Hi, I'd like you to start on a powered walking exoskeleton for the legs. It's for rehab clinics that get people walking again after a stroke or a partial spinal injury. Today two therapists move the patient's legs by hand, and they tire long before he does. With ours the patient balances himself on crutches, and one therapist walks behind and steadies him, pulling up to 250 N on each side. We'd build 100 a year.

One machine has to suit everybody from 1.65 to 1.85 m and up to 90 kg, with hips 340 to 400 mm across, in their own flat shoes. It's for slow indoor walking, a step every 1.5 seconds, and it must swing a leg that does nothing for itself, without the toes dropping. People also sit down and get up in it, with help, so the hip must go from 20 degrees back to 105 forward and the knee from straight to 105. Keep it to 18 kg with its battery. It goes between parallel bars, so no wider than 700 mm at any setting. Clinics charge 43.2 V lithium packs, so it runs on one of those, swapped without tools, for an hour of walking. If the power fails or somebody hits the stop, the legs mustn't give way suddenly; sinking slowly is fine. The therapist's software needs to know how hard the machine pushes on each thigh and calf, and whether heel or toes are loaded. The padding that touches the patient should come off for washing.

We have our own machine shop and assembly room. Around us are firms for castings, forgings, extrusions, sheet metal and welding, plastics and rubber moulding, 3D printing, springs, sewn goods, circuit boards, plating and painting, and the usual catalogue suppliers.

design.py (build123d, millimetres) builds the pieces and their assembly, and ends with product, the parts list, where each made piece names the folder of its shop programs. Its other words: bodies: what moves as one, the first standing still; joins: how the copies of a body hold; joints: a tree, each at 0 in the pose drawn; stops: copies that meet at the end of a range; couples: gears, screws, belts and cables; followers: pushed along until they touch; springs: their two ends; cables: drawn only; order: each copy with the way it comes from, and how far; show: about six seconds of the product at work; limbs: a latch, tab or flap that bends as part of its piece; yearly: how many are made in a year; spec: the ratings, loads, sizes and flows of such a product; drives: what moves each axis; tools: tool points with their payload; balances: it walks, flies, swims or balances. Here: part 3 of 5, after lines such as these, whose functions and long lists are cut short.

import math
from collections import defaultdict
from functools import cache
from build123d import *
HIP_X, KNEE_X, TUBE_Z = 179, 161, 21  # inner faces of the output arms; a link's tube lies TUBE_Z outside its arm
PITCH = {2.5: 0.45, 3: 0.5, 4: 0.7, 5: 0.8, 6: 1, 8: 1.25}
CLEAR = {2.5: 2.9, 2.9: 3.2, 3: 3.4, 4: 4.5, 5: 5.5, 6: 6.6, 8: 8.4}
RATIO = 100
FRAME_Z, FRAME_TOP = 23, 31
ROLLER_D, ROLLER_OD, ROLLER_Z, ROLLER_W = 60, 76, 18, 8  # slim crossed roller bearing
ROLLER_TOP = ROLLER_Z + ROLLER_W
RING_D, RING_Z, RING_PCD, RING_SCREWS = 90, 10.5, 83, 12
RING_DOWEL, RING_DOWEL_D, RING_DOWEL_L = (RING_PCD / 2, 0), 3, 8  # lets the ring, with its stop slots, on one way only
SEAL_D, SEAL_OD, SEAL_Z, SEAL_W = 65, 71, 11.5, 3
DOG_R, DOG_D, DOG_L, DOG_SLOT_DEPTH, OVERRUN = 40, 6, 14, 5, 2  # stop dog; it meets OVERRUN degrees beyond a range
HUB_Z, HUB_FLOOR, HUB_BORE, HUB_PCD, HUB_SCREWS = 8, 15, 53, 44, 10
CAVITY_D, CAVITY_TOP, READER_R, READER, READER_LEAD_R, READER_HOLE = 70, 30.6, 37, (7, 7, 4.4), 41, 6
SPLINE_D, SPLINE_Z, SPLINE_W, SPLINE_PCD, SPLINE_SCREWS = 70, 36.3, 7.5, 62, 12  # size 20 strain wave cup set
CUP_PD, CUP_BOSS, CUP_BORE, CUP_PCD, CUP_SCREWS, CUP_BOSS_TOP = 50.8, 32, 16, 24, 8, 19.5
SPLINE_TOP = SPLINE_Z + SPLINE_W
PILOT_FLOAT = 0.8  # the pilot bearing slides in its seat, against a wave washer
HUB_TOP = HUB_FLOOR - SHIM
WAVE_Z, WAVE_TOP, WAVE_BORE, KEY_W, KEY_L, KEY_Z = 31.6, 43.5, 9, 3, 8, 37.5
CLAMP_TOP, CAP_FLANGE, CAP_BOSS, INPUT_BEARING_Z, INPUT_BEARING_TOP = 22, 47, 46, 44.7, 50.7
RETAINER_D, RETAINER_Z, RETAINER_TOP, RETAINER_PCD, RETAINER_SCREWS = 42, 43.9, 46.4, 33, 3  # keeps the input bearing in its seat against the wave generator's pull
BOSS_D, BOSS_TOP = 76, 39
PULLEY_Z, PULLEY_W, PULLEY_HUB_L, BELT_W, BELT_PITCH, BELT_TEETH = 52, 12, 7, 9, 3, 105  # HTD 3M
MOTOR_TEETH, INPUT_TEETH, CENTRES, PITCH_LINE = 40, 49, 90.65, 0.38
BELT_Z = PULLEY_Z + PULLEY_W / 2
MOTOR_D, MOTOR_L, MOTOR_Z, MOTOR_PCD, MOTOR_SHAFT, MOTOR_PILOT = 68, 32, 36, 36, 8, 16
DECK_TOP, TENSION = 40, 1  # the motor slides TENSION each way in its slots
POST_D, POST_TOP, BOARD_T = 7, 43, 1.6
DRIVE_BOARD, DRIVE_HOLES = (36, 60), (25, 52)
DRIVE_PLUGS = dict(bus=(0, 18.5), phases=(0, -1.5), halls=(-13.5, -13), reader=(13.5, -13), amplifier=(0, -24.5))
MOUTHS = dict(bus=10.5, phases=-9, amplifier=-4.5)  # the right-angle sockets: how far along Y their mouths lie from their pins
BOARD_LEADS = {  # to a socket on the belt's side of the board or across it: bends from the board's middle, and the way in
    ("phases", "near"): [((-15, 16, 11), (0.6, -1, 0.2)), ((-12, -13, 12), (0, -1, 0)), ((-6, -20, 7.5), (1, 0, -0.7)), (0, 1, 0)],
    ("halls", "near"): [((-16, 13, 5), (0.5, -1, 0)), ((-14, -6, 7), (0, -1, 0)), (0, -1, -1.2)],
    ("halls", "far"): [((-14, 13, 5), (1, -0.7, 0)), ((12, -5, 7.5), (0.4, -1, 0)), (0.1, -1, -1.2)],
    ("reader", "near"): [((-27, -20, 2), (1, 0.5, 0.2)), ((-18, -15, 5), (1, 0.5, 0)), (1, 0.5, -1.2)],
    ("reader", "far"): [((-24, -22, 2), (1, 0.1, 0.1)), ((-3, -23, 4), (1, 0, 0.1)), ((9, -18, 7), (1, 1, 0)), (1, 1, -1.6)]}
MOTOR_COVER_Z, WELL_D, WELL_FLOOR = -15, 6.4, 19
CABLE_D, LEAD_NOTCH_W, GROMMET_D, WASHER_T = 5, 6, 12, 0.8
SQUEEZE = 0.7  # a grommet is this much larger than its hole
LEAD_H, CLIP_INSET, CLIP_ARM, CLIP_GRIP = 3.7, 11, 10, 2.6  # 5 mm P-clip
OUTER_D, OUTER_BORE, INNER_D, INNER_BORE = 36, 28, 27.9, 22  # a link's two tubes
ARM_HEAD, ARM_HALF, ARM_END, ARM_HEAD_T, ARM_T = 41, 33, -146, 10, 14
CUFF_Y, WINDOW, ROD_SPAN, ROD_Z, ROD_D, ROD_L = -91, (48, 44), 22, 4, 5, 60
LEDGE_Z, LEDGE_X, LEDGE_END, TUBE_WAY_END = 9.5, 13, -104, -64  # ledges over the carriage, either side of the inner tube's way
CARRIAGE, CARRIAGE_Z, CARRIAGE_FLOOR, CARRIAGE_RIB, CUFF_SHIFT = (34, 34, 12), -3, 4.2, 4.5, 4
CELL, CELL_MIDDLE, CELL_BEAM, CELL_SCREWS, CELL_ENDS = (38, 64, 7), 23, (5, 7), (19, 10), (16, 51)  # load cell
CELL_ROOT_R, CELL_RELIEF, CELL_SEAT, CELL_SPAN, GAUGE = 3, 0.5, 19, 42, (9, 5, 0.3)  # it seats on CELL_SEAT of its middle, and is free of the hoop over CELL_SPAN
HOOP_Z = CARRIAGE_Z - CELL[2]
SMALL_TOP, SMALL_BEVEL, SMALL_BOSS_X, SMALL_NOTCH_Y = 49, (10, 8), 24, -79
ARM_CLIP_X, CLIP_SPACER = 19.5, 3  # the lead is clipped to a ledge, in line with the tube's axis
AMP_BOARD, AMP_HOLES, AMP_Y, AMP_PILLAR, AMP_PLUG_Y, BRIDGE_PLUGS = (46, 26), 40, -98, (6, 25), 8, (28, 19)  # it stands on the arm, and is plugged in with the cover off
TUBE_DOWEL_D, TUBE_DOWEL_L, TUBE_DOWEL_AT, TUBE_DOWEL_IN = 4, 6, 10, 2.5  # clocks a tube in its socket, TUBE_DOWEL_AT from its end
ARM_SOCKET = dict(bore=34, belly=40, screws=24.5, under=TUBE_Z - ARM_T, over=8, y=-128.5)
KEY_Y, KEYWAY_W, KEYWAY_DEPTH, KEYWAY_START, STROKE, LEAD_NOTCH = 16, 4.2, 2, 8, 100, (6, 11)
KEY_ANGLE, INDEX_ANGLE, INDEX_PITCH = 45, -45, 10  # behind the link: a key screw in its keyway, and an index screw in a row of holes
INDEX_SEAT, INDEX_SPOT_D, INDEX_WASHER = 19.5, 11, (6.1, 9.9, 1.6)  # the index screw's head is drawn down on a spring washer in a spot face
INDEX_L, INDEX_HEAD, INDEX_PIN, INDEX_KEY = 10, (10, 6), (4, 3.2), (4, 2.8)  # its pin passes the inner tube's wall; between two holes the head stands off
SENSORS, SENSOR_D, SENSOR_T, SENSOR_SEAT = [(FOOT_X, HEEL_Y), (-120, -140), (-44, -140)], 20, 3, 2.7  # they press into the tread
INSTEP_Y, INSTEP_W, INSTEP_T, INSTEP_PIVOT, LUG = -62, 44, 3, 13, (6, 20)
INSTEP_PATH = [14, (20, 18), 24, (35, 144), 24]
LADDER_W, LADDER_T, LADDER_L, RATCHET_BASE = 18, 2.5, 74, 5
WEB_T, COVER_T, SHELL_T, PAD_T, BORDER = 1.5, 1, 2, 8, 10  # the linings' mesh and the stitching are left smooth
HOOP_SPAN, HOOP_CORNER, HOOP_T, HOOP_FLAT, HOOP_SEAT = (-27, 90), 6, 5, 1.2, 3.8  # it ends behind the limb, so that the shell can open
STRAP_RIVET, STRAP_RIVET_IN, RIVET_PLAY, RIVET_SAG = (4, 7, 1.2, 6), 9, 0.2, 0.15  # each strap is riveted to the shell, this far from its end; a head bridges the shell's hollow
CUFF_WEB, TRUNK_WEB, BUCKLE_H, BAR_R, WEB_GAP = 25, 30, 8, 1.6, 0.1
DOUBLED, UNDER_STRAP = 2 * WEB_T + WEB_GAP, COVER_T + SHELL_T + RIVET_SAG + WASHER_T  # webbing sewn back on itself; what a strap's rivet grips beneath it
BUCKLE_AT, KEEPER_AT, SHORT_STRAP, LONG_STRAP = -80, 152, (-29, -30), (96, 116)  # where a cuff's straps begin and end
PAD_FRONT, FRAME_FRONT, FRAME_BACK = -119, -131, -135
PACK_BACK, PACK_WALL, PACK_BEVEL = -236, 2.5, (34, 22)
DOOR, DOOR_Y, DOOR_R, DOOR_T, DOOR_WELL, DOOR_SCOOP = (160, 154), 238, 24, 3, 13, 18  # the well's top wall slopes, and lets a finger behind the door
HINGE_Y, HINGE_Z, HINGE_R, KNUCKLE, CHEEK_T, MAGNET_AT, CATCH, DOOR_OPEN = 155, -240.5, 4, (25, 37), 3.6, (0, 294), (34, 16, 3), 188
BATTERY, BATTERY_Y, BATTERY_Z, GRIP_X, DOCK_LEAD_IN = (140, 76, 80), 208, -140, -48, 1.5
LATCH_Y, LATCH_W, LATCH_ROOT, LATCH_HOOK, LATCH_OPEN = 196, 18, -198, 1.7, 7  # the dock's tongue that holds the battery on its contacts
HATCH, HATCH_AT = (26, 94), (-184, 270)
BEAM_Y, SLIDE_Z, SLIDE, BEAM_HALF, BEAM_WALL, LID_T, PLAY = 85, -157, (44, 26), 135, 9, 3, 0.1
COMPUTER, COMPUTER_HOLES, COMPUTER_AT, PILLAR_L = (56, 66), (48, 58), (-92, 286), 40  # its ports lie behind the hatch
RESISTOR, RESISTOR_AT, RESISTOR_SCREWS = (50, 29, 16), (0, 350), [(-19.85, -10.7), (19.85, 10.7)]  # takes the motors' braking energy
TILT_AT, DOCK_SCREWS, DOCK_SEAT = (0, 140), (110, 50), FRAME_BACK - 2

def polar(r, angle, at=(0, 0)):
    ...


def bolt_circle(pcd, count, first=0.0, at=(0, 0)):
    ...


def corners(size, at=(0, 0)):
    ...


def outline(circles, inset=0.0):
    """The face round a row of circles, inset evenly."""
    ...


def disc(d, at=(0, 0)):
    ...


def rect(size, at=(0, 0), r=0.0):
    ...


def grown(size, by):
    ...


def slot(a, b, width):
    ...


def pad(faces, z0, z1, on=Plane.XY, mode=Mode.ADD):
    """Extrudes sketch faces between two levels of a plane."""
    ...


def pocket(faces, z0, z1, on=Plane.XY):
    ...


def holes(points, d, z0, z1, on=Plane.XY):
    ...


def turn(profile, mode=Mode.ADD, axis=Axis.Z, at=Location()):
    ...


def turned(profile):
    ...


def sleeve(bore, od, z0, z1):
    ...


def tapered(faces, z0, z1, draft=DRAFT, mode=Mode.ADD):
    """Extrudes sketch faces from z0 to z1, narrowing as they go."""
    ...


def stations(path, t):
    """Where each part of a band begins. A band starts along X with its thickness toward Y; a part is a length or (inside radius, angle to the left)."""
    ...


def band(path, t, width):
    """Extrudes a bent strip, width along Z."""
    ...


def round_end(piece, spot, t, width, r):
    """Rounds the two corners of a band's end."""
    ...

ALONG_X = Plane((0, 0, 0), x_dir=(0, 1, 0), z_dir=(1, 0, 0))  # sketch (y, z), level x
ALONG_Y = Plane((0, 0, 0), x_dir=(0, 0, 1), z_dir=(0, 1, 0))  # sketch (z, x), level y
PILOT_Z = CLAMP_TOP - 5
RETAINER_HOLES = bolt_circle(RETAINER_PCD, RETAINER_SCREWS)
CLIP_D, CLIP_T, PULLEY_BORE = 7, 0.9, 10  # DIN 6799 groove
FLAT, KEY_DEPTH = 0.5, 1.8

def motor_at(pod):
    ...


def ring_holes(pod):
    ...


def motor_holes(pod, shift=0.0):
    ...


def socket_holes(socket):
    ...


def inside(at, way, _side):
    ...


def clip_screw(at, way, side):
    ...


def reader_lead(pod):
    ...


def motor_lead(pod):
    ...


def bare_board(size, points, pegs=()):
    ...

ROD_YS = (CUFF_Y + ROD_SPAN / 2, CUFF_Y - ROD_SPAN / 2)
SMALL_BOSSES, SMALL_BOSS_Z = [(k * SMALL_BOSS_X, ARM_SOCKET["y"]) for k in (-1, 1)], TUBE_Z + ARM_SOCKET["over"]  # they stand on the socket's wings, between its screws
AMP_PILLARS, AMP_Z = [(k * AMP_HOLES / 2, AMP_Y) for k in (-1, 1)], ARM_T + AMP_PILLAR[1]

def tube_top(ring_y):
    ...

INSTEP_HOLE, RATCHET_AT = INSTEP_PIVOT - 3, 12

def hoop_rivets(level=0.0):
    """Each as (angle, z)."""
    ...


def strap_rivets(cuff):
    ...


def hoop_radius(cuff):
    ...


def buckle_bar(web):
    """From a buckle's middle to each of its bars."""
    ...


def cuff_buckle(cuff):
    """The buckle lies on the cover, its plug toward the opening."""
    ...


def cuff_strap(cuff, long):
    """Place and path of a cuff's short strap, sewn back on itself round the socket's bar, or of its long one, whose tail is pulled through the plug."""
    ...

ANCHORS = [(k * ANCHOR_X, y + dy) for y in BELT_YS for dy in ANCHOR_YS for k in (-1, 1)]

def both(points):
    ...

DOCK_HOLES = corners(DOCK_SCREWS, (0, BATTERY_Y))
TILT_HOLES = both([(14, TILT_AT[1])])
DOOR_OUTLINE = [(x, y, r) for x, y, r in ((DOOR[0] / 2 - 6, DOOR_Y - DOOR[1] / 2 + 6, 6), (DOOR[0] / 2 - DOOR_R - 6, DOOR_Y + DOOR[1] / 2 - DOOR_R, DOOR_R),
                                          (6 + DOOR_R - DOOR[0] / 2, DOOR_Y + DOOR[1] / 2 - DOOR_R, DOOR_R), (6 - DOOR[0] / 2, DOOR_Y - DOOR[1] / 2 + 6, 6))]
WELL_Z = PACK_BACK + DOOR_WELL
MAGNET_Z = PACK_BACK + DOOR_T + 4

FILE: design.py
def make_battery_door():
    inside = PACK_BACK + DOOR_T
    edge = DOOR_Y - DOOR[1] / 2
    with BuildPart() as door:
        pad(outline(DOOR_OUTLINE, 0.6), PACK_BACK, inside)
        pad(outline(DOOR_OUTLINE, 2) - outline(DOOR_OUTLINE, 3.6), inside, inside + 2)  # rim
        pad([rect((1.6, DOOR[1] - 44), (x, DOOR_Y - 12)) for x in (-54, -27, 0, 27, 54)] + [rect((130, 1.6), (0, y)) for y in (DOOR_Y - 45, DOOR_Y + 15)], inside, inside + 4)
        pad(disc(10, MAGNET_AT), inside, MAGNET_Z)
        holes([MAGNET_AT], 6.2, MAGNET_Z - 3, MAGNET_Z)
        knuckle, rib = [(HINGE_Y, HINGE_Z, HINGE_R), (edge + 8, PACK_BACK - 2, 1.5)], (KNUCKLE[1] - KNUCKLE[0]) / 5
        for k in (-1, 1):
            pad([outline(knuckle, 0.7), rect((7, 2), (edge + 4.5, PACK_BACK - 1))], k * KNUCKLE[0], k * KNUCKLE[1], ALONG_X)
            for n in (0, 2, 4):
                pad(outline(knuckle), k * (KNUCKLE[0] + n * rib), k * (KNUCKLE[0] + (n + 1) * rib), ALONG_X)
        holes([(HINGE_Y, HINGE_Z)], 3.3, -DOOR[0], DOOR[0], ALONG_X)
    return door.part


def make_hatch():
    """Drawn with Z into the backpack; two barbs snap behind the wall, and their ramps let go at a pull."""
    end, deep = HATCH[1] / 2 - 2.2, 5.4
    with BuildPart() as hatch:
        pad(rect((HATCH[0] - 0.8, HATCH[1] - 0.8), r=2.6), 0, 1.2)
        pad(slot((7, -10), (7, 10), 2.5), -3.5, 0)
        pad(slot((7, -10), (7, 10), 5.5), -5, -3.5)  # the rib's head gives fingers a hold
        for k in (-1, 1):
            pad(rect((3, 4), (-8.5, k * (end - 2))), 1.2, deep)  # post
            pad(rect((13, 1.4), (-0.5, k * (end - 0.7))), 1.8, deep)  # spring arm
            barb = [(end, PACK_WALL - 0.2), (end + 0.9, PACK_WALL + 0.7), (end, deep)]
            pad(Face(Wire.make_polygon([(k * y, z) for y, z in barb])), 2, 6, ALONG_X)
    return hatch.part


CONTACT, CONTACTS = (12, 10), both([(9, BATTERY_Y + 27)])  # blind-mate sockets, one a pole
BATTERY_KEY = (58, 8, 2.8)  # place, width and depth of the groove that lets the battery in one way only


LATCH_END = BATTERY_Z - BATTERY[2] - 9


def make_battery_dock():
    wall, tip, catch = BATTERY[0] / 2 + 0.5, BATTERY[0] / 2 - LATCH_HOOK, BATTERY_Z - BATTERY[2] - 0.4
    mouth, floor = WELL_Z + PACK_WALL + 1, BATTERY_Y - (BATTERY[1] + 1) / 2
    with BuildPart() as dock:
        pad(rect(grown(BATTERY, 5), (0, BATTERY_Y), 6.5), mouth, FRAME_BACK)
        pocket(rect(grown(BATTERY, 1), (0, BATTERY_Y), 4.5), mouth, BATTERY_Z)
        tapered(rect(grown(BATTERY, 3), (0, BATTERY_Y), 5.5), mouth, mouth + 2.7, 20, Mode.SUBTRACT)
        pocket(rect((50, 100), (BATTERY_Z - 38, 0), 8), BATTERY_Y - 60, BATTERY_Y + 60, ALONG_Y)  # vents
        ramp = [(floor - 1, mouth + 3), (floor, mouth + 3), (floor + BATTERY_KEY[2], mouth + 12), (floor + BATTERY_KEY[2], BATTERY_Z), (floor - 1, BATTERY_Z)]
        pad(Face(Wire.make_polygon(ramp)), BATTERY_KEY[0] - BATTERY_KEY[1] / 2 + 1, BATTERY_KEY[0] + BATTERY_KEY[1] / 2 - 1, ALONG_X)
        pocket([rect((CONTACT[0] + 0.3, CONTACT[1] + 0.3), p) for p in CONTACTS], BATTERY_Z, FRAME_BACK)
        pocket([rect((7, 20), (x, y + 9)) for x, y in CONTACTS], BATTERY_Z - 6, FRAME_BACK)  # way for the leads
        holes(DOCK_HOLES, CLEAR[3], BATTERY_Z, FRAME_BACK)
        holes(DOCK_HOLES, 6.4, BATTERY_Z, DOCK_SEAT)
        holes([p for p in ANCHORS if abs(p[1] - BATTERY_Y) < BATTERY[1] / 2], 7, BATTERY_Z, FRAME_BACK)
        pocket([rect((8, 1.5), (wall, LATCH_Y + k * (LATCH_W + 1.5) / 2)) for k in (-1, 1)], WELL_Z, LATCH_ROOT)
        hook = [(catch + 2, wall), (catch, wall), (catch, tip), (catch - 1, tip), (catch - 6, wall + 0.6), (LATCH_END, wall + 0.6), (LATCH_END, wall + 2), (catch + 2, wall + 2)]
        pad(Face(Wire.make_polygon(hook)), LATCH_Y - LATCH_W / 2, LATCH_Y + LATCH_W / 2, ALONG_Y)
    return dock.part


# ======================================================================== bought parts, to their catalogue sizes

CAP_HEAD = {3: (5.5, 2.5), 4: (7, 3), 5: (8.5, 4), 6: (10, 5)}  # head's diameter, key


def hexagon(af):
    return Face(Wire.make_polygon([polar(af / math.sqrt(3), 60 * k) for k in range(6)]))

def make_screw(size):
    """Any standard screw, by its name: ISO 4762 cap, 10642 countersunk, 7380 button, 4017 hexagon, 4026 set, or thread-forming pan head."""
    kind, rest = size.split()
    m, length = (float(v) for v in rest.lstrip("M").split("x"))
    tip = [(0, -length), (m, -length, 0.12 * m)]
    head, key = CAP_HEAD.get(m, (5.5, 2))
    with BuildPart() as screw:
        if kind == "ISO4762":
            turn(tip + [(m, 0), (head, 0), (head, m, 0.1 * m), (0, m)])
            pocket(hexagon(key), 0.45 * m, m)
        elif kind == "ISO10642":
            turn(tip + [(m, -0.62 * m), (2.24 * m, 0), (0, 0)])
            pocket(hexagon(m / 2 + 0.5), -0.44 * m, 0)
        elif kind == "ISO7380":
            turn(tip + [(m, 0), (1.9 * m, 0), (1.9 * m, 0.1 * m), (1.5 * m, 0.38 * m), (0.9 * m, 0.55 * m), (0, 0.55 * m)])
            pocket(hexagon(m / 2 + 0.5), 0.2 * m, m)
        elif kind == "ISO4017":
            turn(tip + [(m, 0), (0, 0)])
            pad(hexagon(head), 0, 0.7 * m)
        elif kind == "ISO4026":
            turn(tip + [(m, 0), (0, 0)])
            pocket(hexagon(m / 2), -0.48 * m, 0)
        else:
            turn([(0, -length), (m, -length, 1.1), (m, 0), (head, 0), (head, 2.4, 0.9), (0, 2.4)])
            pocket([rect((3, 0.7)), rect((0.7, 3))], 1.1, 2.4)
    return screw.part


DOG_SCREW_L = 10


def make_dog_screw(length=DOG_SCREW_L):
    """ISO 4028 M6."""
    with BuildPart() as screw:
        turn([(0, -length), (4, -length, 0.3), (4, 3 - length), (6, 3.8 - length), (6, 0), (0, 0)])
        pocket(hexagon(3), -3, 0)
    return screw.part


def make_dowel(d, length): return turned([(0, 0), (d, 0, d / 10), (d, length, d / 10), (0, length)])
def make_ring(bore, od, z0, z1): return turned(sleeve(bore, od, z0, z1))
def make_grommet(bore, hole, length): return turned([(bore, -length), (hole + SQUEEZE, -length, 0.3), (hole + SQUEEZE, 0), (hole + 2, 0), (hole + 2, 1.2, 0.3), (bore, 1.2, 0.3)])
def make_magnet(): return turned([(0, 0), (6, 0, 0.15), (6, 3, 0.15), (0, 3)])
def make_width_screw(): return turned([(0, -WIDTH_SCREW_L), (8, -WIDTH_SCREW_L, 0.6), (8, 0), (0, 0)])
def make_sole_sensor(): return turned([(0, 0), (SENSOR_D, 0, 0.5), (SENSOR_D, SENSOR_T), (0, SENSOR_T)])


WIDTH_SCREW_L, TRIM_SCREW_L, CUFF_SPACER = 165, 30, (WINDOW[0] - CARRIAGE[0]) / 2 - CUFF_SHIFT


def make_thin_nut(m, af, thick):
    with BuildPart() as nut:
        pad(hexagon(af), 0, thick)
        holes([(0, 0)], m, 0, thick)
    return nut.part


def make_brake_resistor():
    with BuildPart() as resistor:
        pad(rect((RESISTOR[0], 15)), 0, RESISTOR[2])
        pad([rect((10, RESISTOR[1] / 2), (x, math.copysign(RESISTOR[1] / 4, y))) for x, y in RESISTOR_SCREWS], 0, 2)
        pad(disc(2, (0, RESISTOR[2] / 2)), -RESISTOR[0] / 2 - 10, RESISTOR[0] / 2 + 10, ALONG_X)
        holes(RESISTOR_SCREWS, 3.2, 0, 2)
    return resistor.part


def make_controller_plug(): return turned([(0, -8), (4, -8, 0.5), (4, 0), (7, 0), (7, 8), (4, 13), (0, 13)])


def make_lead_clip():
    with BuildPart() as clip:
        pad([disc(2 * LEAD_H, (LEAD_H, 0)), rect((CLIP_GRIP, CLIP_ARM + 5), (CLIP_GRIP / 2, (CLIP_ARM + 5) / 2))], -5, 5, ALONG_Y)
        fillet(clip.edges().filter_by(Axis.Z).group_by(Axis.X)[-1], 4)
        holes([(LEAD_H, 0)], CABLE_D, -5, 5, ALONG_Y)
        holes([(CLIP_ARM, 0)], 4.4, 0, CLIP_GRIP)
    return clip.part


def make_trim_knob():
    with BuildPart() as knob:
        turn([(0, -TRIM_SCREW_L), (4, -TRIM_SCREW_L, 0.5), (4, 0), (7, 0), (7, 2), (16, 2, 0.4), (16, 6, 0.4), (0, 6)])
        holes(bolt_circle(16.6, 18), 1.6, 2, 6)
    return knob.part


def make_shaft_clip():
    with BuildPart() as clip:
        turn(sleeve(CLIP_D, 14, 0, CLIP_T))
        pocket(Face(Wire.make_polygon([(0, 2.9), (0, -2.9), (2, -2.9), (8, -4), (8, 4), (2, 2.9)])), 0, CLIP_T)
    return clip.part


def make_shaft_key():
    with BuildPart() as key:
        pad(slot((0, (KEY_W - KEY_L) / 2), (0, (KEY_L - KEY_W) / 2), KEY_W), 0, KEY_W, ALONG_X)
    return key.part


def make_ball_bearing(bore, od, width, inner):
    race = bore + (od - bore) * 0.32
    return turned(sleeve(bore, race, 0, width) if inner else
                  [(race + 0.1, 0.3), (od - race + bore, 0.3), (od - race + bore, 0), (od, 0), (od, width), (od - race + bore, width), (od - race + bore, width - 0.3), (race + 0.1, width - 0.3)])


def make_roller_ring(inner):
    """The row of crossed rollers is drawn as a ridge on the inner ring."""
    pitch, mid = (ROLLER_D + ROLLER_OD) / 2, ROLLER_Z + ROLLER_W / 2
    if inner:
        return turned([(ROLLER_D, ROLLER_Z, 0.4), (pitch - 0.5, ROLLER_Z), (pitch - 0.5, mid - 2), (pitch + 3.5, mid), (pitch - 0.5, mid + 2), (pitch - 0.5, ROLLER_TOP), (ROLLER_D, ROLLER_TOP, 0.4)])
    return turned([(pitch + 0.5, ROLLER_Z), (ROLLER_OD, ROLLER_Z, 0.4), (ROLLER_OD, ROLLER_TOP, 0.4), (pitch + 0.5, ROLLER_TOP), (pitch + 0.5, mid + 1.55), (pitch + 3.6, mid), (pitch + 0.5, mid - 1.55)])


def make_output_seal():
    return turned([(SEAL_D, SEAL_Z), (SEAL_OD, SEAL_Z), (SEAL_OD, SEAL_Z + SEAL_W), (SEAL_OD - 2, SEAL_Z + SEAL_W), (SEAL_OD - 2, SEAL_Z + 1), (SEAL_D + 1.6, SEAL_Z + 1), (SEAL_D + 1.6, SEAL_Z + 2.4), (SEAL_D, SEAL_Z + 2.4)])


def make_circular_spline():
    with BuildPart() as ring:
        turn([(CUP_PD + 0.1, SPLINE_Z), (SPLINE_D, SPLINE_Z, 0.7), (SPLINE_D, SPLINE_TOP, 0.7), (CUP_PD + 0.1, SPLINE_TOP)])
        holes(bolt_circle(SPLINE_PCD, SPLINE_SCREWS), 3.5, SPLINE_Z, SPLINE_TOP)
    return ring.part


def make_flexspline():
    d, floor = CUP_PD - 0.4, HUB_FLOOR + 1.2
    with BuildPart() as cup:
        turn([(CUP_BORE, HUB_FLOOR), (CUP_BOSS, HUB_FLOOR), (CUP_BOSS, floor), (d - 0.6, floor, 2), (d - 0.6, SPLINE_Z - 0.6), (d, SPLINE_Z), (d, SPLINE_TOP), (d - 1.8, SPLINE_TOP),
              (d - 1.8, floor + 0.6, 1.7), (CUP_BOSS, floor + 0.6), (CUP_BOSS, CUP_BOSS_TOP), (CUP_BORE, CUP_BOSS_TOP)])
        holes(bolt_circle(CUP_PCD, CUP_SCREWS), 3.5, HUB_FLOOR, CUP_BOSS_TOP)
    return cup.part


def make_friction_shim():
    with BuildPart() as shim:
        turn(sleeve(CUP_BORE + 0.2, CUP_BOSS, HUB_TOP, HUB_FLOOR))
        holes(bolt_circle(CUP_PCD, CUP_SCREWS), 3.5, HUB_TOP, HUB_FLOOR)
    return shim.part


def make_wave_generator():
    d = 0.95 * CUP_PD
    with BuildPart() as plug:
        turn([(WAVE_BORE, WAVE_Z), (21, WAVE_Z), (21, SPLINE_Z), (d, SPLINE_Z), (d, WAVE_TOP), (d - 4, WAVE_TOP), (d - 4, WAVE_TOP - 2), (d - 9, WAVE_TOP - 2), (d - 9, WAVE_TOP), (WAVE_BORE, WAVE_TOP)])
        pocket(rect((WAVE_BORE + 2.8, KEY_W)) & rect((20, 20), (10, 0)), WAVE_Z, WAVE_TOP)
    return plug.part


def make_motor_stator():
    """Its flange lies on z = 0; Hall sensors and encoder are on the disc behind it."""
    with BuildPart() as stator:
        turn([(MOTOR_SHAFT + 0.1, 2), (MOTOR_PILOT, 2, 0.3), (MOTOR_PILOT, 0), (50, 0), (50, -4), (MOTOR_D - 2, -4), (MOTOR_D - 2, -6), (44, -6), (44, -9), (58, -9), (58, 4 - MOTOR_L), (MOTOR_SHAFT + 0.1, 4 - MOTOR_L)])
        holes(bolt_circle(MOTOR_PCD, 3, 60), 4, -8, 0)
    return stator.part


MOTOR_SHAFT_END = PULLEY_Z + PULLEY_W - 2 - MOTOR_Z


def make_motor_rotor():
    with BuildPart() as rotor:
        turn([(0, -MOTOR_L), (MOTOR_D, -MOTOR_L, 1), (MOTOR_D, -8), (59, -8), (59, 2.5 - MOTOR_L), (MOTOR_SHAFT - 0.02, 2.5 - MOTOR_L), (MOTOR_SHAFT - 0.02, MOTOR_SHAFT_END, 0.5), (0, MOTOR_SHAFT_END)])
        holes(bolt_circle(42, 5), 13, -MOTOR_L, 2.5 - MOTOR_L)
        pocket(rect((MOTOR_SHAFT, MOTOR_SHAFT), (MOTOR_SHAFT - FLAT, 0)), 8, MOTOR_SHAFT_END)
    return rotor.part


def pitch_r(teeth):
    return teeth * BELT_PITCH / 2 / math.pi


BELT_SLANT = math.degrees(math.asin((pitch_r(INPUT_TEETH) - pitch_r(MOTOR_TEETH)) / CENTRES))
BELT_RUN = CENTRES * math.cos(math.radians(BELT_SLANT))
BELT_WRAP = pitch_r(INPUT_TEETH) * math.radians(180 + 2 * BELT_SLANT)
HUB_SET_Z = PULLEY_Z - PULLEY_HUB_L / 2


def belt_point(s, h):
    """s along the pitch line, anticlockwise from the far side of the input pulley, and h outside it. The motor lies on +X."""
    if s < 0:
        x, y = belt_point(-s, h)
        return x, -y
    big, small = pitch_r(INPUT_TEETH), pitch_r(MOTOR_TEETH)
    if s < BELT_WRAP / 2:
        return polar(big + h, 180 + math.degrees(s / big))
    if s < BELT_WRAP / 2 + BELT_RUN:
        return polar(s - BELT_WRAP / 2, BELT_SLANT, polar(big + h, BELT_SLANT - 90))
    return polar(small + h, BELT_SLANT - 90 + math.degrees((s - BELT_WRAP / 2 - BELT_RUN) / small), (CENTRES, 0))


def make_belt():
    tooth = [(-0.85, 0), (-0.4, -1.1), (0.4, -1.1), (0.85, 0)]
    inside = [belt_point((k - BELT_TEETH // 2) * BELT_PITCH + u, h - PITCH_LINE) for k in range(BELT_TEETH) for u, h in tooth]
    back = outline([(0, 0, pitch_r(INPUT_TEETH) + 0.8), (CENTRES, 0, pitch_r(MOTOR_TEETH) + 0.8)])
    with BuildPart() as belt:
        pad(Face(back.outer_wire(), [Wire.make_polygon(inside)]), BELT_Z - BELT_W / 2, BELT_Z + BELT_W / 2)
    return belt.part


def pulley(teeth, bore, first, hub):
    r, top = pitch_r(teeth) - PITCH_LINE, PULLEY_Z + PULLEY_W
    with BuildPart() as wheel:
        pad(disc(2 * r), PULLEY_Z + 1, top - 1)
        holes(bolt_circle(2 * r - 0.6, teeth, first), 2, PULLEY_Z + 1, top - 1)
        for z in (PULLEY_Z, top - 1):
            pad(disc(2 * r + 4.5), z, z + 1)
        if hub:
            pad(disc(20), PULLEY_Z - PULLEY_HUB_L, PULLEY_Z)
        holes([(0, 0)], bore, PULLEY_Z - PULLEY_HUB_L, top)
        holes([(0, HUB_SET_Z if hub else BELT_Z)], 4, 0, r + 1, ALONG_X)
    return wheel.part


def make_input_pulley(): return pulley(INPUT_TEETH, PULLEY_BORE, 180, False)
def make_motor_pulley(): return pulley(MOTOR_TEETH, MOTOR_SHAFT, 180 / MOTOR_TEETH, True)


def block(size, z0):
    with BuildPart() as piece:
        pad(rect(size[:2]), z0, z0 + size[2])
    return piece.part


def make_encoder_reader(): return block(READER, CAVITY_TOP - READER[2])
def make_strain_gauge(): return block(GAUGE, 0)
def make_battery_contact(): return block((*CONTACT, FRAME_BACK - BATTERY_Z), BATTERY_Z)


def make_rivet(size, grip):
    """Semi-tubular, as set: its oval head stands on z = 0."""
    d, head, high, rolled = size
    return turned([(0, d / 2 - grip), (0.7 * d, d / 4 - grip), (0.7 * d, -grip - d / 5), (rolled, -grip - d / 5, d / 10), (rolled, -grip), (d, -grip), (d, 0),
                   (head, 0), (head, high / 4), (0.6 * head, 0.75 * high), (0.2 * head, high), (0, high)])


def buckle_frame(web, side):
    """The end of a buckle's half, with the bar that the strap goes round."""
    bar = buckle_bar(web)
    pad(rect((9, web + 7), (side * (bar - 2.5), 0), 1.5), 0.0, BUCKLE_H - 1)
    pocket(rect((9, web + 1), (side * (bar - 0.5), 0)), 0, BUCKLE_H)
    pad(disc(2 * BAR_R, (BUCKLE_H / 2, side * bar)), -web / 2 - 1, web / 2 + 1, ALONG_Y)


def make_buckle_socket(web):
    bar = buckle_bar(web)
    with BuildPart() as socket:
        buckle_frame(web, -1)
        pad(rect((bar + 3, web + 6), ((17 - bar - 2.5) / 2 + 1, 0), 1), 0, BUCKLE_H)
        pocket(rect((bar + 3, web + 2), ((17 - bar - 2.5) / 2 + 4, 0)), 1.4, BUCKLE_H - 1.4)
        pocket(Face(Wire.make_polygon([(-1, 0), (11, -web / 2 + 1), (11, web / 2 - 1)])), BUCKLE_H - 1.4, BUCKLE_H)
        holes([(-4, k * (web / 2 + 8)) for k in (-1, 1)], 16, 0, BUCKLE_H)
    return socket.part


def make_buckle_plug(web, jam):
    bar = buckle_bar(web)
    with BuildPart() as plug:
        buckle_frame(web, 1)
        pad([rect((jam[0] + 3, 3), (bar + (jam[0] + 1) / 2, k * (web / 2 + 2))) for k in (-1, 1)], 0, BUCKLE_H - 0.6)
        pad(disc(2 * BAR_R, (BUCKLE_H / 2 + jam[1], bar + jam[0])), -web / 2 - 1, web / 2 + 1, ALONG_Y)
        pad(rect((bar - 15, web + 6), ((bar - 15) / 2 + 10, 0)), 0, BUCKLE_H - 1)
        pad([rect((20, 3), (1, k * (web / 2 - 0.8))) for k in (-1, 1)] + [rect((16, 4), (3, 0))] + [disc(6, (-4, k * (web / 2 - 0.6))) for k in (-1, 1)], 1.6, BUCKLE_H - 1.6)
        pocket([rect((60, 10), (0, k * (web / 2 + 5.9))) & rect((10, 99), (4.9, 0)) for k in (-1, 1)], 0, BUCKLE_H)
    return plug.part


def make_keeper(web, high):
    """A bridge that is sewn on by its two feet, and keeps a strap's tail down."""
    with BuildPart() as keeper:
        pad(rect((24, web + 7), r=3), 0, high + 2.5)
        pocket(rect((24, web + 1)), 0, high + WEB_GAP)
        pocket([rect((4, web + 1), (x, 0)) for x in (-5, 5)], 0, high + 2.5)
    return keeper.part


LADDER_PATH = [INSTEP_PATH[0], (INSTEP_PATH[1][0] + INSTEP_T + RATCHET_BASE, INSTEP_PATH[1][1]), LADDER_L]


def make_ladder_strap():
    spots = stations(LADDER_PATH, LADDER_T)
    with BuildPart() as ladder:
        band(LADDER_PATH, LADDER_T, LADDER_W)
        round_end(ladder, spots[0], LADDER_T, LADDER_W, 7)
        round_end(ladder, spots[-1], LADDER_T, LADDER_W, 7)
        pocket([Face(Wire.make_polygon([(x, 0), (x + 3, 0), (x + 3, 1)])).moved(spots[2]) for x in range(30, LADDER_L - 8, 4)], -LADDER_W / 2, LADDER_W / 2)
        holes([(0, INSTEP_HOLE)], CLEAR[4], -1, LADDER_T + 1, ALONG_Y)
    return ladder.part


def make_ratchet():
    """Its base lies on y = 0, and the ladder strap passes through it along X."""
    lift = RATCHET_BASE + LADDER_T
    with BuildPart() as ratchet:
        pad(outline([(-9, -2, 2), (-7, -lift - 5, 5), (17, -lift - 9, 3), (10, -2, 2)]), -LADDER_W / 2 - 3, LADDER_W / 2 + 3)
        pocket(rect((60, LADDER_T), (0, -lift + LADDER_T / 2)), -LADDER_W / 2 - 0.3, LADDER_W / 2 + 0.3)
        pocket([rect((9, 20), (2, -lift - 12))], -LADDER_W / 2 + 1, LADDER_W / 2 - 1)
        holes([(-7, -lift - 5), (11, -lift - 6)], 4.5, -LADDER_W, LADDER_W)
        holes([(0, 0)], 4, -RATCHET_BASE, 0, ALONG_Y)
    return ratchet.part


def make_battery():
    with BuildPart() as pack:
        pad(rect(BATTERY[:2], r=4), -BATTERY[2], 0)
        chamfer(pack.faces().sort_by(Axis.Z)[-1].edges(), DOCK_LEAD_IN)
        pocket([slot((GRIP_X, k * 19), (GRIP_X, k * 27), 13) for k in (-1, 1)], -BATTERY[2], 4 - BATTERY[2])  # finger grips
        pocket([rect((10, 7), (BATTERY[0] / 2, k * 27)) for k in (-1, 1)], -BATTERY[2], 4 - BATTERY[2])
        pocket(rect((BATTERY_KEY[1], 2 * BATTERY_KEY[2]), (BATTERY_KEY[0], -BATTERY[1] / 2)), -BATTERY[2], 0)
    return pack.part


def make_pull_tab(): return block((44, 20, 1), -BATTERY[2] - 1)


def make_computer():
    with BuildPart() as module:
        add(bare_board(COMPUTER, corners(COMPUTER_HOLES)))
        pad([rect((17, 14), (-19.5, y)) for y in (-10, 10)], BOARD_T, 15)  # ports, toward the hatch
        pad([rect((2, 30), (x, 0)) for x in range(-4, 20, 5)], BOARD_T, 12)
        pad(rect((22, 30), (6, 0)), BOARD_T, 5)
    return module.part


def make_tilt_sensor():
    with BuildPart() as sensor:
        pad(rect((36, 18), r=3), 0, 2)
        pad(rect((20, 18)), 2, 8)
        holes([(x, 0) for x, _ in TILT_HOLES], CLEAR[3], 0, 2)
    return sensor.part


def make_button(head, high):
    """A 16 mm panel switch; the panel's face is z = 0."""
    return turned([(0, -34), (15, -34), (15, -14), (16, -14), (16, 0), (20, 0), (20, 2), *([(12, 2), (12, high - 9), (head, high - 9), (head, high, 3)] if head > 20 else [(head, 2), (head, high, 0.5)]), (0, high)])


# ======================================================================== where each copy goes, and in what order

PLACES, BODIES, PIECES = defaultdict(list), defaultdict(list), {}
JOINS, JOINTS, STOPS, COUPLES, FOLLOWERS, DRIVES, SPRINGS, LIMBS, CABLES = ([] for _ in range(9))
FLIP, TO_X, TO_Y = Rot(180, 0, 0), Rot(0, 90, 0), Rot(-90, 0, 0)  # a piece's Z turned down, to +X, to +Y
OUT, IN, UP, DOWN = (0, 0, 1), (0, 0, -1), (0, 1, 0), (0, -1, 0)


def xyz(v):
    return [round(c, 4) for c in v]


class Site:
    """A frame on one body. On the right side (hand -1) X is mirrored."""

    def __init__(self, body, place, hand=1):
        self.body, self.place, self.hand = body, place, hand

    def at(self, x=0.0, y=0.0, z=0.0, turn=None):
        return self.place * Pos(self.hand * x, y, z) * Rot(0, 0, 0 if turn is None else turn if self.hand > 0 else 180 - turn)

    def point(self, x=0.0, y=0.0, z=0.0):
        return xyz(self.at(x, y, z).position)

    def way(self, v):
        return xyz(self.at(*v).position - self.place.position)

    def on(self, body):
        return Site(body, self.place, self.hand)

    def copy(self, piece, place=None):
        PLACES[piece].append(place or self.place)
        BODIES[self.body].append(f"{piece}-{len(PLACES[piece])}")
        return BODIES[self.body][-1]


class Stage:
    """A sub-assembly: its copies in the order in which they go in, each from a way of the stage's site."""

    def __init__(self, name, site):
        self.name, self.site, self.steps = name, site, []

    def step(self, names, way=None, travel=60, site=None, **more):
        self.steps.append({"put": names, **({"from": (site or self.site).way(way), "travel": travel} if way else {}), **more})

    def put(self, piece, place=None, way=None, travel=60, site=None, **more):
        name = (site or self.site).copy(piece, place)
        self.step([name], way, travel, site, **more)
        return name

    def each(self, piece, places, way, travel=40, site=None):
        names = [(site or self.site).copy(piece, p) for p in places]
        self.step(names, way, travel, site)
        return names

    def screws(self, size, points, z, way=OUT, site=None):
        """Screws along Z, their heads seated at z."""
        site = site or self.site
        return self.each(screw(size), [site.at(*p, z) * (FLIP if way == IN else Location()) for p in points], way, 45, site)

    def washered(self, size, place, way, site=None, travel=15):
        self.put("Washer", place, way, travel, site)
        self.put(screw(size), place * Pos(0, 0, WASHER_T), way, travel, site)

    def take(self, stage, way=None, travel=80, site=None, **more):
        self.steps.append({"group": stage.name, "steps": stage.steps})
        self.step(["@" + stage.name], way, travel, site, **more)


SCREW_KINDS = {"ISO4762": "Cap screw", "ISO10642": "Countersunk screw", "ISO7380": "Button screw", "ISO4026": "Set screw", "ISO4017": "Hexagon bolt", "TAPPING": "Tapping screw"}


def screw(size):
    name = f"{SCREW_KINDS[size.split()[0]]} {size.split()[1]}"
    PIECES[name] = {"bought": size, "finish": "blackened steel"}
    return name


def join(a, others, how):
    JOINS.extend([a, b, how] for b in ([others] if isinstance(others, str) else others))


def joint(name, kind, on, moves, at, axis, span=None, **more):
    JOINTS.append({"name": name, "type": kind, "on": on, "moves": moves, "at": at, "axis": axis, **({"range": list(span)} if span else {}), **more})


def cable(d, *through, finish="black rubber"):
    """Each point is (site, (x, y, z), way)."""
    CABLES.append({"d": d, "finish": finish, "through": [[s.body, s.point(*p), s.way(Vector(w).normalized())] for s, p, w in through]})


def past_clip(site, lead, z, sense=1):
    """A lead's way through its clip and the notch beside it, outward (1) or inward (-1)."""
    at, way, _ = lead
    return [(site, (*polar(s, way, at), z), (*polar(sense, way), 0)) for s in (-CLIP_INSET - 5, 2)][::sense]


def slack(before, loop, after, length):
    """Sizes a loop, a function of one size, so that the free lead between before and after has this length."""
    low, high = 30.0, 180.0
    for _ in range(14):
        size = (low + high) / 2
        through = [before[-1], *loop(size), after[0]]
        spline = Edge.make_spline([site.point(*p) for site, p, _ in through], [site.way(Vector(w).normalized()) for site, _, w in through])
        low, high = (size, high) if spline.length < length else (low, size)
    return before + loop(size) + after


def round_joint(before, after, length, sense, levels):
    """A loop from a pod to its output arm, anticlockwise (1) or clockwise (-1) about the joint."""
    pod, arm = before[-1][0], after[0][0]
    seen = lambda site, p: math.degrees(math.atan2((v := (site.place.inverse() * Pos(*p)).position).Y, site.hand * v.X))
    start, end = pod.point(*before[-1][1]), arm.point(*after[0][1])
    sweep = sense * (sense * (seen(pod, end) - seen(pod, start)) % 360)
    angles = (seen(pod, start) + 0.33 * sweep, seen(arm, end) - 0.38 * sweep)
    return slack(before, lambda r: [(site, (*polar(r, a), z), (*polar(sense, a + 90 + sense * lean), 0)) for site, a, z, lean in zip((pod, arm), angles, levels, (-15, 30))], after, length)


def coiled(site, start, r, pitch, turns, first):
    """Slack for a telescope, wound down its inner tube."""
    ring = [(polar(r, first + 90 * k), k * pitch / 4) for k in range(4 * turns + 1)]
    return [(site, (start[0] + x, start[1] - fall, start[2] + z), (-z, -pitch / math.pi / (2 if 0 < fall < turns * pitch else 0.8), x)) for (x, z), fall in ring]


def fit_clip(stage, site, lead, z, way, size="ISO7380 M4x8"):
    """Grips a lead just inside the notch where it leaves."""
    axis, fixing = Vector(site.point(*inside(*lead), z)), Vector(site.point(*clip_screw(*lead), z))
    place = Plane(axis, x_dir=fixing - axis, z_dir=site.way(way)).location
    stage.put("Lead clip", place, way, 30, site)
    stage.washered(size, place * Pos(CLIP_ARM, 0, CLIP_GRIP), way, site)


def drive_plug(site, pod, name, high=2, beyond=0):
    """The mouth of a socket on a drive board, which is the same on both sides."""
    x, y = DRIVE_PLUGS[name]
    return pod["board"][0] + site.hand * x, pod["board"][1] + y + MOUTHS.get(name, 0) + beyond, POST_TOP + BOARD_T + high


def over_board(site, pod, name):
    """The end of a lead that keeps low until it is clear of the belt and the pulleys, and goes over the board's parts into its socket."""
    (bx, by), end = pod["board"], drive_plug(site, pod, name, 3)
    *bends, entry = BOARD_LEADS[name, "far" if end[0] > bx else "near"]
    return [(site, (bx + x, by + y, POST_TOP + BOARD_T + high), way) for (x, y, high), way in bends] + [(site, end, entry)]


def build_drive(side, which, pod, fixed, output, span):
    """One pod without its covers."""
    name = f"{side.lower()} {which}"
    fast, rotor = fixed.on(f"{name} input"), fixed.on(f"{name} rotor")
    motor, toward = motor_at(pod), pod["motor"]
    radial = fixed.at(turn=toward)
    radial_way = (*polar(1, toward), 0)
    hub_turn = output.at(turn=0)

    out = Stage(f"{name} output", output)
    hub = out.put("Output hub", hub_turn)
    join(hub, out.put("Encoder ring", hub_turn, OUT), "glue")
    out.put("Friction shim", hub_turn, OUT)
    out.put("Flexspline", hub_turn, OUT)
    flexspline = BODIES[output.body][-1]
    out.put("Spline clamp", hub_turn, OUT)
    out.screws("ISO4762 M3x12", bolt_circle(CUP_PCD, CUP_SCREWS), CLAMP_TOP)
    out.put("Wave washer", output.at(z=PILOT_Z - PILOT_FLOAT), OUT)
    out.step([fixed.copy("Roller bearing outer ring"), output.copy("Roller bearing inner ring")], IN)
    out.put("Inner shim", None, IN)
    out.put("Seal ring", None, IN)

    ring = Stage(f"{name} ring", fixed)
    bearing_ring = ring.put("Bearing ring", fixed.at(turn=pod["ring"]))
    join(bearing_ring, [ring.put("Output seal", None, IN), ring.put("Ring dowel", fixed.at(*polar(RING_DOWEL[0], pod["ring"]), FRAME_Z - RING_DOWEL_L / 2), OUT)], "press")
    ring.put("Outer shim", None, OUT)

    shaft = Stage(f"{name} input shaft", fast)
    input_shaft = shaft.put("Input shaft", radial)
    outer_ring, inner_ring = fixed.copy("Input bearing outer ring", fixed.at(z=INPUT_BEARING_Z)), fast.copy("Input bearing inner ring", fixed.at(z=INPUT_BEARING_Z))
    shaft.step([outer_ring, inner_ring], IN)
    join(input_shaft, inner_ring, "press")
    join(shaft.put("Input cap", fixed.at(turn=0), OUT, site=fixed), outer_ring, "press")
    shaft.put("Bearing retainer", fixed.at(turn=0), IN, site=fixed)
    shaft.screws("ISO10642 M3x6", RETAINER_HOLES, RETAINER_Z, IN, fixed)
    shaft.put("Shaft shim", None, IN)
    shaft.put("Shaft key", radial * Pos(WAVE_BORE / 2 - KEY_DEPTH, 0, KEY_Z), radial_way, 10)
    wave = shaft.put("Wave generator", radial, IN)
    shaft.put("Shaft clip", radial * Pos(0, 0, WAVE_Z - CLIP_T), (*polar(-1, toward), 0), 20)
    shaft.step([output.copy("Pilot bearing outer ring", output.at(z=PILOT_Z)), fast.copy("Pilot bearing inner ring", fixed.at(z=PILOT_Z))], IN)
    join(input_shaft, BODIES[fast.body][-1], "press")

    stator, spinner = fixed.copy("Motor stator", fixed.at(*motor, MOTOR_Z, toward)), rotor.copy("Motor rotor", fixed.at(*motor, MOTOR_Z, toward))

    drive = Stage(f"{name} drive", fixed)
    frame = drive.put(f"{side} {which} frame")
    join(frame, drive.put("Encoder reader", fixed.at(*polar(READER_R, pod["reader"]), 0, pod["reader"]), IN), "glue")
    drive.take(out, IN)
    drive.take(ring, IN)
    drive.screws("ISO4762 M3x12", ring_holes(pod), FRAME_TOP)
    drive.put("Circular spline", None, OUT)
    drive.take(shaft, OUT)
    drive.screws("ISO4762 M3x16", bolt_circle(SPLINE_PCD, SPLINE_SCREWS), CAP_FLANGE)
    drive.step([stator, spinner], IN, 70)
    join(frame, [drive.put("Lead bush", fixed.at(*motor_lead(pod), DECK_TOP), OUT), drive.put("Reader bush", fixed.at(*reader_lead(pod), BOSS_TOP), OUT)], "press")  # slit, and put round the leads
    drive.each("Washer", [fixed.at(*p, DECK_TOP) for p in motor_holes(pod)], OUT)
    drive.screws("ISO4017 M4x10", motor_holes(pod), DECK_TOP + WASHER_T)  # a spanner reaches them under the pulley, to tension the belt
    wheels = Stage(f"{name} belt stage", fixed)
    big, small = fast.copy("Input pulley", radial), rotor.copy("Motor pulley", fixed.at(*motor, 0, toward))
    wheels.step([big, small])
    belt = wheels.put("Timing belt", radial, in_place="wound")  # laid over both pulleys, which go on their shafts together
    drive.take(wheels, OUT)
    drive.put(screw("ISO4026 M4x10"), radial * Pos(PULLEY_BORE / 2 - FLAT + 10, 0, BELT_Z) * TO_X, radial_way, 20, fast)
    drive.put(screw("ISO4026 M4x6"), fixed.at(*motor, 0, toward) * Pos(MOTOR_SHAFT / 2 - FLAT + 6, 0, HUB_SET_Z) * TO_X, radial_way, 12, rotor)
    for lead in pod["leads"]:
        fit_clip(drive, fixed, lead, FRAME_TOP, OUT)
    drive.put("Drive board", fixed.at(*pod["board"], POST_TOP), OUT)
    drive.screws("ISO4762 M3x8", corners(DRIVE_HOLES, pod["board"]), POST_TOP + BOARD_T)

    axis = [-1, 0, 0] if which == "hip" else [1, 0, 0]  # flexion is positive
    joint(name, "hinge", fixed.body, output.body, fixed.point(z=ROLLER_Z + ROLLER_W / 2), axis, span)
    joint(fast.body, "hinge", fixed.body, fast.body, fixed.point(z=INPUT_BEARING_Z), axis)
    joint(rotor.body, "hinge", fixed.body, rotor.body, fixed.point(*motor, MOTOR_Z - 10), axis)
    COUPLES.append({"follows": fast.body, "drive": name, "ratio": -RATIO, "between": [wave, flexspline], "unit": True})
    COUPLES.append({"follows": rotor.body, "drive": fast.body, "between": [small, big], "belt": belt})
    DRIVES.append({"joint": name, "by": [stator, spinner], "rated": 27, "peak": 70, "speed": 172, "brake": False})  # 0.32 N m x 122.5 holds 39, and lifts 30% less; speed unloaded

    for d, aside, plug in ((3.5, 1.8, "phases"), (3, -2, "halls")):
        at = polar(aside, pod["lead"] + 90, motor_lead(pod))
        cable(d, (fixed, (*at, MOTOR_Z - 4), OUT), (fixed, (*at, DECK_TOP + 2), OUT), *over_board(fixed, pod, plug))
    at = reader_lead(pod)
    cable(2.5, (fixed, (*at, CAVITY_TOP - 0.5), OUT), (fixed, (*at, BOSS_TOP + 2), OUT), *over_board(fixed, pod, "reader"))
    return drive


def fit_covers(stage, side, which, pod, site):
    stage.put(f"{side} {which} cover", None, OUT, 70, site)
    stage.screws("TAPPING 2.9x25", pod["bosses"], FRAME_Z + 3, IN, site)
    stage.put(f"{side} {which} motor cover", None, IN, 60, site)
    stage.screws("ISO4762 M3x10", pod["wells"], WELL_FLOOR, IN, site)


def tube_place(site, y, z=TUBE_Z):
    """Tubes are drawn along Z, with their +X side to the back."""
    return site.place * Plane((0, y, z), x_dir=(site.hand, 0, 0), z_dir=UP).location


def fit_tube(stage, site, socket, piece, top, way, dowel_y, z, seat):
    """Pushes a tube into its socket, and clocks it with a dowel before the clamp is drawn shut."""
    tube = stage.put(piece, tube_place(site, top, z), way)
    join(socket, tube, "clamp")
    join(socket, stage.put("Tube dowel", site.at(0, dowel_y, z + seat["bore"] / 2 - TUBE_DOWEL_IN), OUT, 20), "press")
    stage.screws("ISO4762 M4x25", socket_holes(seat), z + seat["over"])
    return tube

def build_arm(side, link, arm, cuff, ring_y):
    """An output arm with its cuff mount, outer tube and lock."""
    name = f"{side} {link}".lower()
    stage = Stage(f"{name} arm", arm)
    plate = stage.put(f"{side} output arm")
    join(plate, stage.put("Stop dog", arm.at(0, -DOG_R, RING_Z + DOG_SLOT_DEPTH - 0.3 - DOG_L), OUT), "press")
    stage.each("Board pillar", [arm.at(*p, ARM_T) for p in AMP_PILLARS], OUT)
    stage.screws("ISO10642 M3x10", AMP_PILLARS, LEDGE_Z, IN)
    back, along = (1, 0, 0), Rot(0, 90 * arm.hand, 0)
    carriage = stage.put("Cuff carriage", arm.at(CUFF_SHIFT, CUFF_Y), IN, 30, cuff)
    join(plate, stage.each("Guide rod", [arm.at(-ROD_L / 2, y, ROD_Z) * along for y in ROD_YS], back, 80), "press")
    if cuff.body != arm.body:
        knob = arm.on(f"{name} trim knob")
        collar = stage.put("Knob collar", arm.at(WINDOW[0] / 2 - 2 - PLAY, CUFF_Y, ROD_Z) * along * Rot(0, 0, 90), IN, 20, knob)
        trim = stage.put("Trim knob", arm.at(ARM_HALF + PLAY, CUFF_Y, ROD_Z) * along, back, 50, knob)
        join(trim, collar, "glue")  # screwed on with thread locker
        span = (-CUFF_SPACER - 2 * CUFF_SHIFT, CUFF_SPACER - 2 - PLAY)
        joint(cuff.body, "slide", arm.body, cuff.body, arm.point(CUFF_SHIFT, CUFF_Y, ROD_Z), arm.way(back), span)
        joint(knob.body, "hinge", arm.body, knob.body, arm.point(ARM_HALF - 5, CUFF_Y, ROD_Z), arm.way(back), [-a * 360 / PITCH[4] for a in span[::-1]])
        COUPLES.append({"follows": cuff.body, "drive": knob.body, "ratio": -PITCH[4] / 360, "between": [carriage, trim]})
    else:
        stage.put("Cuff spacer", arm.at(WINDOW[0] / 2 - CUFF_SPACER, CUFF_Y, ROD_Z) * along, IN, 20)
        stage.put(screw("ISO4762 M4x20"), arm.at(ARM_HALF, CUFF_Y, ROD_Z) * along, back, 40)
    gauged = Stage(f"{name} load cell", cuff)
    cell, beam_y, middle = gauged.put("Load cell", arm.at(CUFF_SHIFT, CUFF_Y)), CUFF_Y - (CELL_MIDDLE + CELL_BEAM[1]) / 2, (HOOP_Z + CARRIAGE_Z) / 2
    for k in (-1, 1):  # a half bridge on the flank of each lower beam
        flank = arm.at(CUFF_SHIFT + k * CELL[0] / 2, beam_y, middle) * Rot(0, 90 * k * arm.hand, 0) * Rot(0, 0, 90)
        join(cell, gauged.put("Strain gauge", flank, (k, 0, 0), 10), "glue")
    stage.take(gauged, IN, 30)
    stage.screws("ISO10642 M4x12", corners(CELL_SCREWS, (CUFF_SHIFT, CUFF_Y)), HOOP_Z + CELL_RELIEF, IN, cuff)
    socket = stage.put("Arm socket", arm.at(0, ARM_SOCKET["y"], TUBE_Z), OUT)
    outer = fit_tube(stage, arm, socket, f"{link} tube", ring_y, DOWN, ring_y + tube_top(ring_y) - TUBE_DOWEL_AT, TUBE_Z, ARM_SOCKET)
    collet = stage.put("Collet", tube_place(arm, ring_y), DOWN)
    stage.put("Lock nut", tube_place(arm, ring_y), DOWN)
    gap_y = CUFF_Y - (CARRIAGE[1] + WINDOW[1]) / 4  # the gauges' lead rises between the carriage and the window's end
    splice = (cuff, (CUFF_SHIFT + 8, gap_y, CARRIAGE_Z + 1))
    for k in (-1, 1):
        flank = CUFF_SHIFT + k * (CELL[0] / 2 + GAUGE[2] + 0.2)
        cable(0.8, (cuff, (flank, gap_y + 1, middle + 1), OUT), (cuff, (flank - k * 3.5, gap_y, CARRIAGE_Z + 1), (-k, 0, 0)), (*splice, (-k, 0, 0)))
    cable(1.6, (*splice, (-1, 0, 0.3)), (arm, (-9, gap_y, 2), (-1, 0, 0.3)), (arm, (-19, gap_y, 13), (-0.2, 0, 1)), *round_amplifier(arm, -1, -1))
    return stage, outer, collet


def arm_lead(k):
    """Where a lead enters a small cover: at the back (1) or at the front (-1)."""
    return (k * (ARM_CLIP_X + CLIP_INSET), SMALL_NOTCH_Y), 90 - 90 * k, -k


def round_amplifier(arm, i, j):
    """The end of a lead that rises past the board's lower (-1) or upper (1) edge j, and turns into the bridge socket on the side i."""
    x, edge, top = i * BRIDGE_PLUGS[0] / 2, AMP_Y + j * AMP_BOARD[1] / 2, AMP_Z + BOARD_T + 1.5
    if j < 0:
        return [(arm, (i * 21, edge - 1.5, AMP_Z - 7), (0, -0.3, 1)), (arm, (i * 18, edge - 6.5, top - 1), (-i, -0.1, 0.5)), (arm, (x, edge + 0.5, top), UP)]
    return [(arm, (0.7 * x, edge + 3, AMP_Z - 6), (0.1 * i, 1, 0.4)), (arm, (0.9 * x, edge + 7, top - 4), OUT), (arm, (x, edge - 0.5, top), DOWN)]


def fit_small_cover(stage, arm, k):
    """It goes on once the leads are through the tube, clipped and plugged in; nothing hangs on it."""
    stage.put("Cuff spacer", arm.at(*clip_screw(*arm_lead(k)), ARM_T), OUT, 40, arm)
    fit_clip(stage, arm, arm_lead(k), ARM_T + CLIP_SPACER, OUT, "ISO7380 M4x10")
    stage.put("Amplifier board", arm.at(0, AMP_Y, AMP_Z), OUT, 40, arm)
    stage.screws("ISO7380 M3x6", AMP_PILLARS, AMP_Z + BOARD_T, OUT, arm)
    stage.put("Small cover", None, OUT, 60, arm)
    stage.screws("TAPPING 2.9x38", SMALL_BOSSES, 0, IN, arm)


def telescope(stage, name, upper, lower, lower_stage, inner, outer, collet, ring_y, span, raised):
    """The lock nut's collet grips the tube at any length and takes out the play; the index screw carries the wearer's load. Both are slackened to set the length, with the foot off the floor."""
    stage.take(lower_stage, DOWN, 200, upper)
    index = upper.on(f"{name} index screw")
    place = lambda angle, r: tube_place(upper, ring_y) * Rot(0, 0, angle) * Pos(r, 0, -KEY_Y) * TO_X
    way = lambda angle: (math.cos(math.radians(angle)), 0, -upper.hand * math.sin(math.radians(angle)))
    key = stage.put("Dog screw", place(KEY_ANGLE, INNER_D / 2 - KEYWAY_DEPTH + 0.2 + DOG_SCREW_L), way(KEY_ANGLE), 20, upper)
    join(key, outer, "glue")  # thread locker
    stage.put("Spring washer", place(INDEX_ANGLE, INDEX_SEAT), way(INDEX_ANGLE), 20, upper)
    stage.put("Index screw", place(INDEX_ANGLE, INDEX_SEAT + INDEX_WASHER[2]), way(INDEX_ANGLE), 20, index)
    drawn = 360 * INDEX_PIN[1] / PITCH[6]
    joint(index.body, "screw", upper.body, index.body, xyz(place(INDEX_ANGLE, OUTER_D / 2).position), upper.way(way(INDEX_ANGLE)), (0, 360 * INDEX_L / PITCH[6]), pitch=PITCH[6], comes_out=True)
    # The lock nut is drawn tight; its own turn is no joint
    joint(f"{name} length", "slide", upper.body, lower.body, upper.point(0, ring_y, TUBE_Z), upper.way(DOWN), span, holds_by=[collet, inner], after={**raised, index.body: drawn})
    STOPS.extend({"joint": f"{name} length", "at": end, "between": [key, inner]} for end in span)


def buckle_up(stage, site, place, size, short, long, straps, way):
    """The short strap is sewn round the socket's bar. The long one is laced through the plug's two bars, and pulled to length."""
    halves = [site.copy(f"{size} buckle {half}", place) for half in ("socket", "plug")]
    stage.step(halves, way, 40, site)
    for piece, (spot, seat), half, how in zip(straps, (short, long), halves, ("sew", "tie")):
        webbing = stage.put(piece, spot, site=site, in_place="threaded")
        join(webbing, seat, "sew")
        join(webbing, half, how)


def fit_cuff(stage, name, site, kind, cuff):
    centre = site.place * Plane((site.hand * CUFF_SHIFT, CUFF_Y - cuff["drop"], HOOP_Z + HOOP_FLAT - hoop_radius(cuff)), x_dir=OUT, z_dir=(0, site.hand, 0)).location
    local = Site(site.body, centre)
    sewn = Stage(f"{name} cuff", local)
    shell = sewn.put(f"{kind} cuff shell")
    cover = sewn.put(f"{kind} cuff cover", None, OUT, 200)
    join(cover, sewn.put(f"{kind} cuff binding", in_place="wound"), "sew")
    hoop = sewn.put(f"{kind} cuff hoop", centre * Pos(0, 0, site.hand * cuff["drop"]), (*polar(1, sum(HOOP_SPAN) / 2), 0), 40)
    join(shell, [cover, hoop], "glue")
    inside = cuff["r"] - COVER_T - SHELL_T - RIVET_SAG
    spot = lambda angle, z, r, outward: centre * Rot(0, 0, angle) * Pos(r, 0, z) * Rot(0, 90 * outward, 0)
    for angle, z in hoop_rivets(site.hand * cuff["drop"]):
        join(sewn.put("Hoop rivet", spot(angle, z, inside, -1), (*polar(-1, angle), 0), 20), hoop, "stake")
    for z in (-cuff["straps"], cuff["straps"]):
        level = centre * Pos(0, 0, z)
        buckle_up(sewn, local, level * cuff_buckle(cuff), "Cuff", (level * cuff_strap(cuff, False)[0], cover), (level * cuff_strap(cuff, True)[0], cover),
                  (f"{kind} buckle strap", f"{kind} strap"), (*polar(1, BUCKLE_AT), 0))
        join(cover, sewn.put("Cuff keeper", level * Rot(0, 0, KEEPER_AT) * Pos(cuff["r"], 0) * ALONG_X.location, (*polar(1, KEEPER_AT), 0), 15), "sew")
    for angle, z in strap_rivets(cuff):
        washer = sewn.put("Washer", spot(angle, z, inside, -1), (*polar(-1, angle), 0), 20)
        rivet, webbing = ("Strap rivet", WEB_T) if angle > 0 else ("Buckle rivet", DOUBLED)
        join(sewn.put(rivet, spot(angle, z, cuff["r"] + webbing, 1), (*polar(1, angle), 0), 20), washer, "stake")
    stage.take(sewn, IN, 30, site)
    for x, y in corners(CELL_ENDS):  # they come in through the cuff's open ends
        stage.put(screw("ISO7380 M4x10"), site.at(CUFF_SHIFT + x, CUFF_Y + y, HOOP_Z - HOOP_SEAT) * FLIP, site=site, path=[site.way((0, 0, -45)), site.way((0, math.copysign(80, y), 0))])
    join(shell, stage.put(f"{kind} cuff pad", centre, UP, 200, site), "glue")  # hook-and-loop tape, so that it can be washed
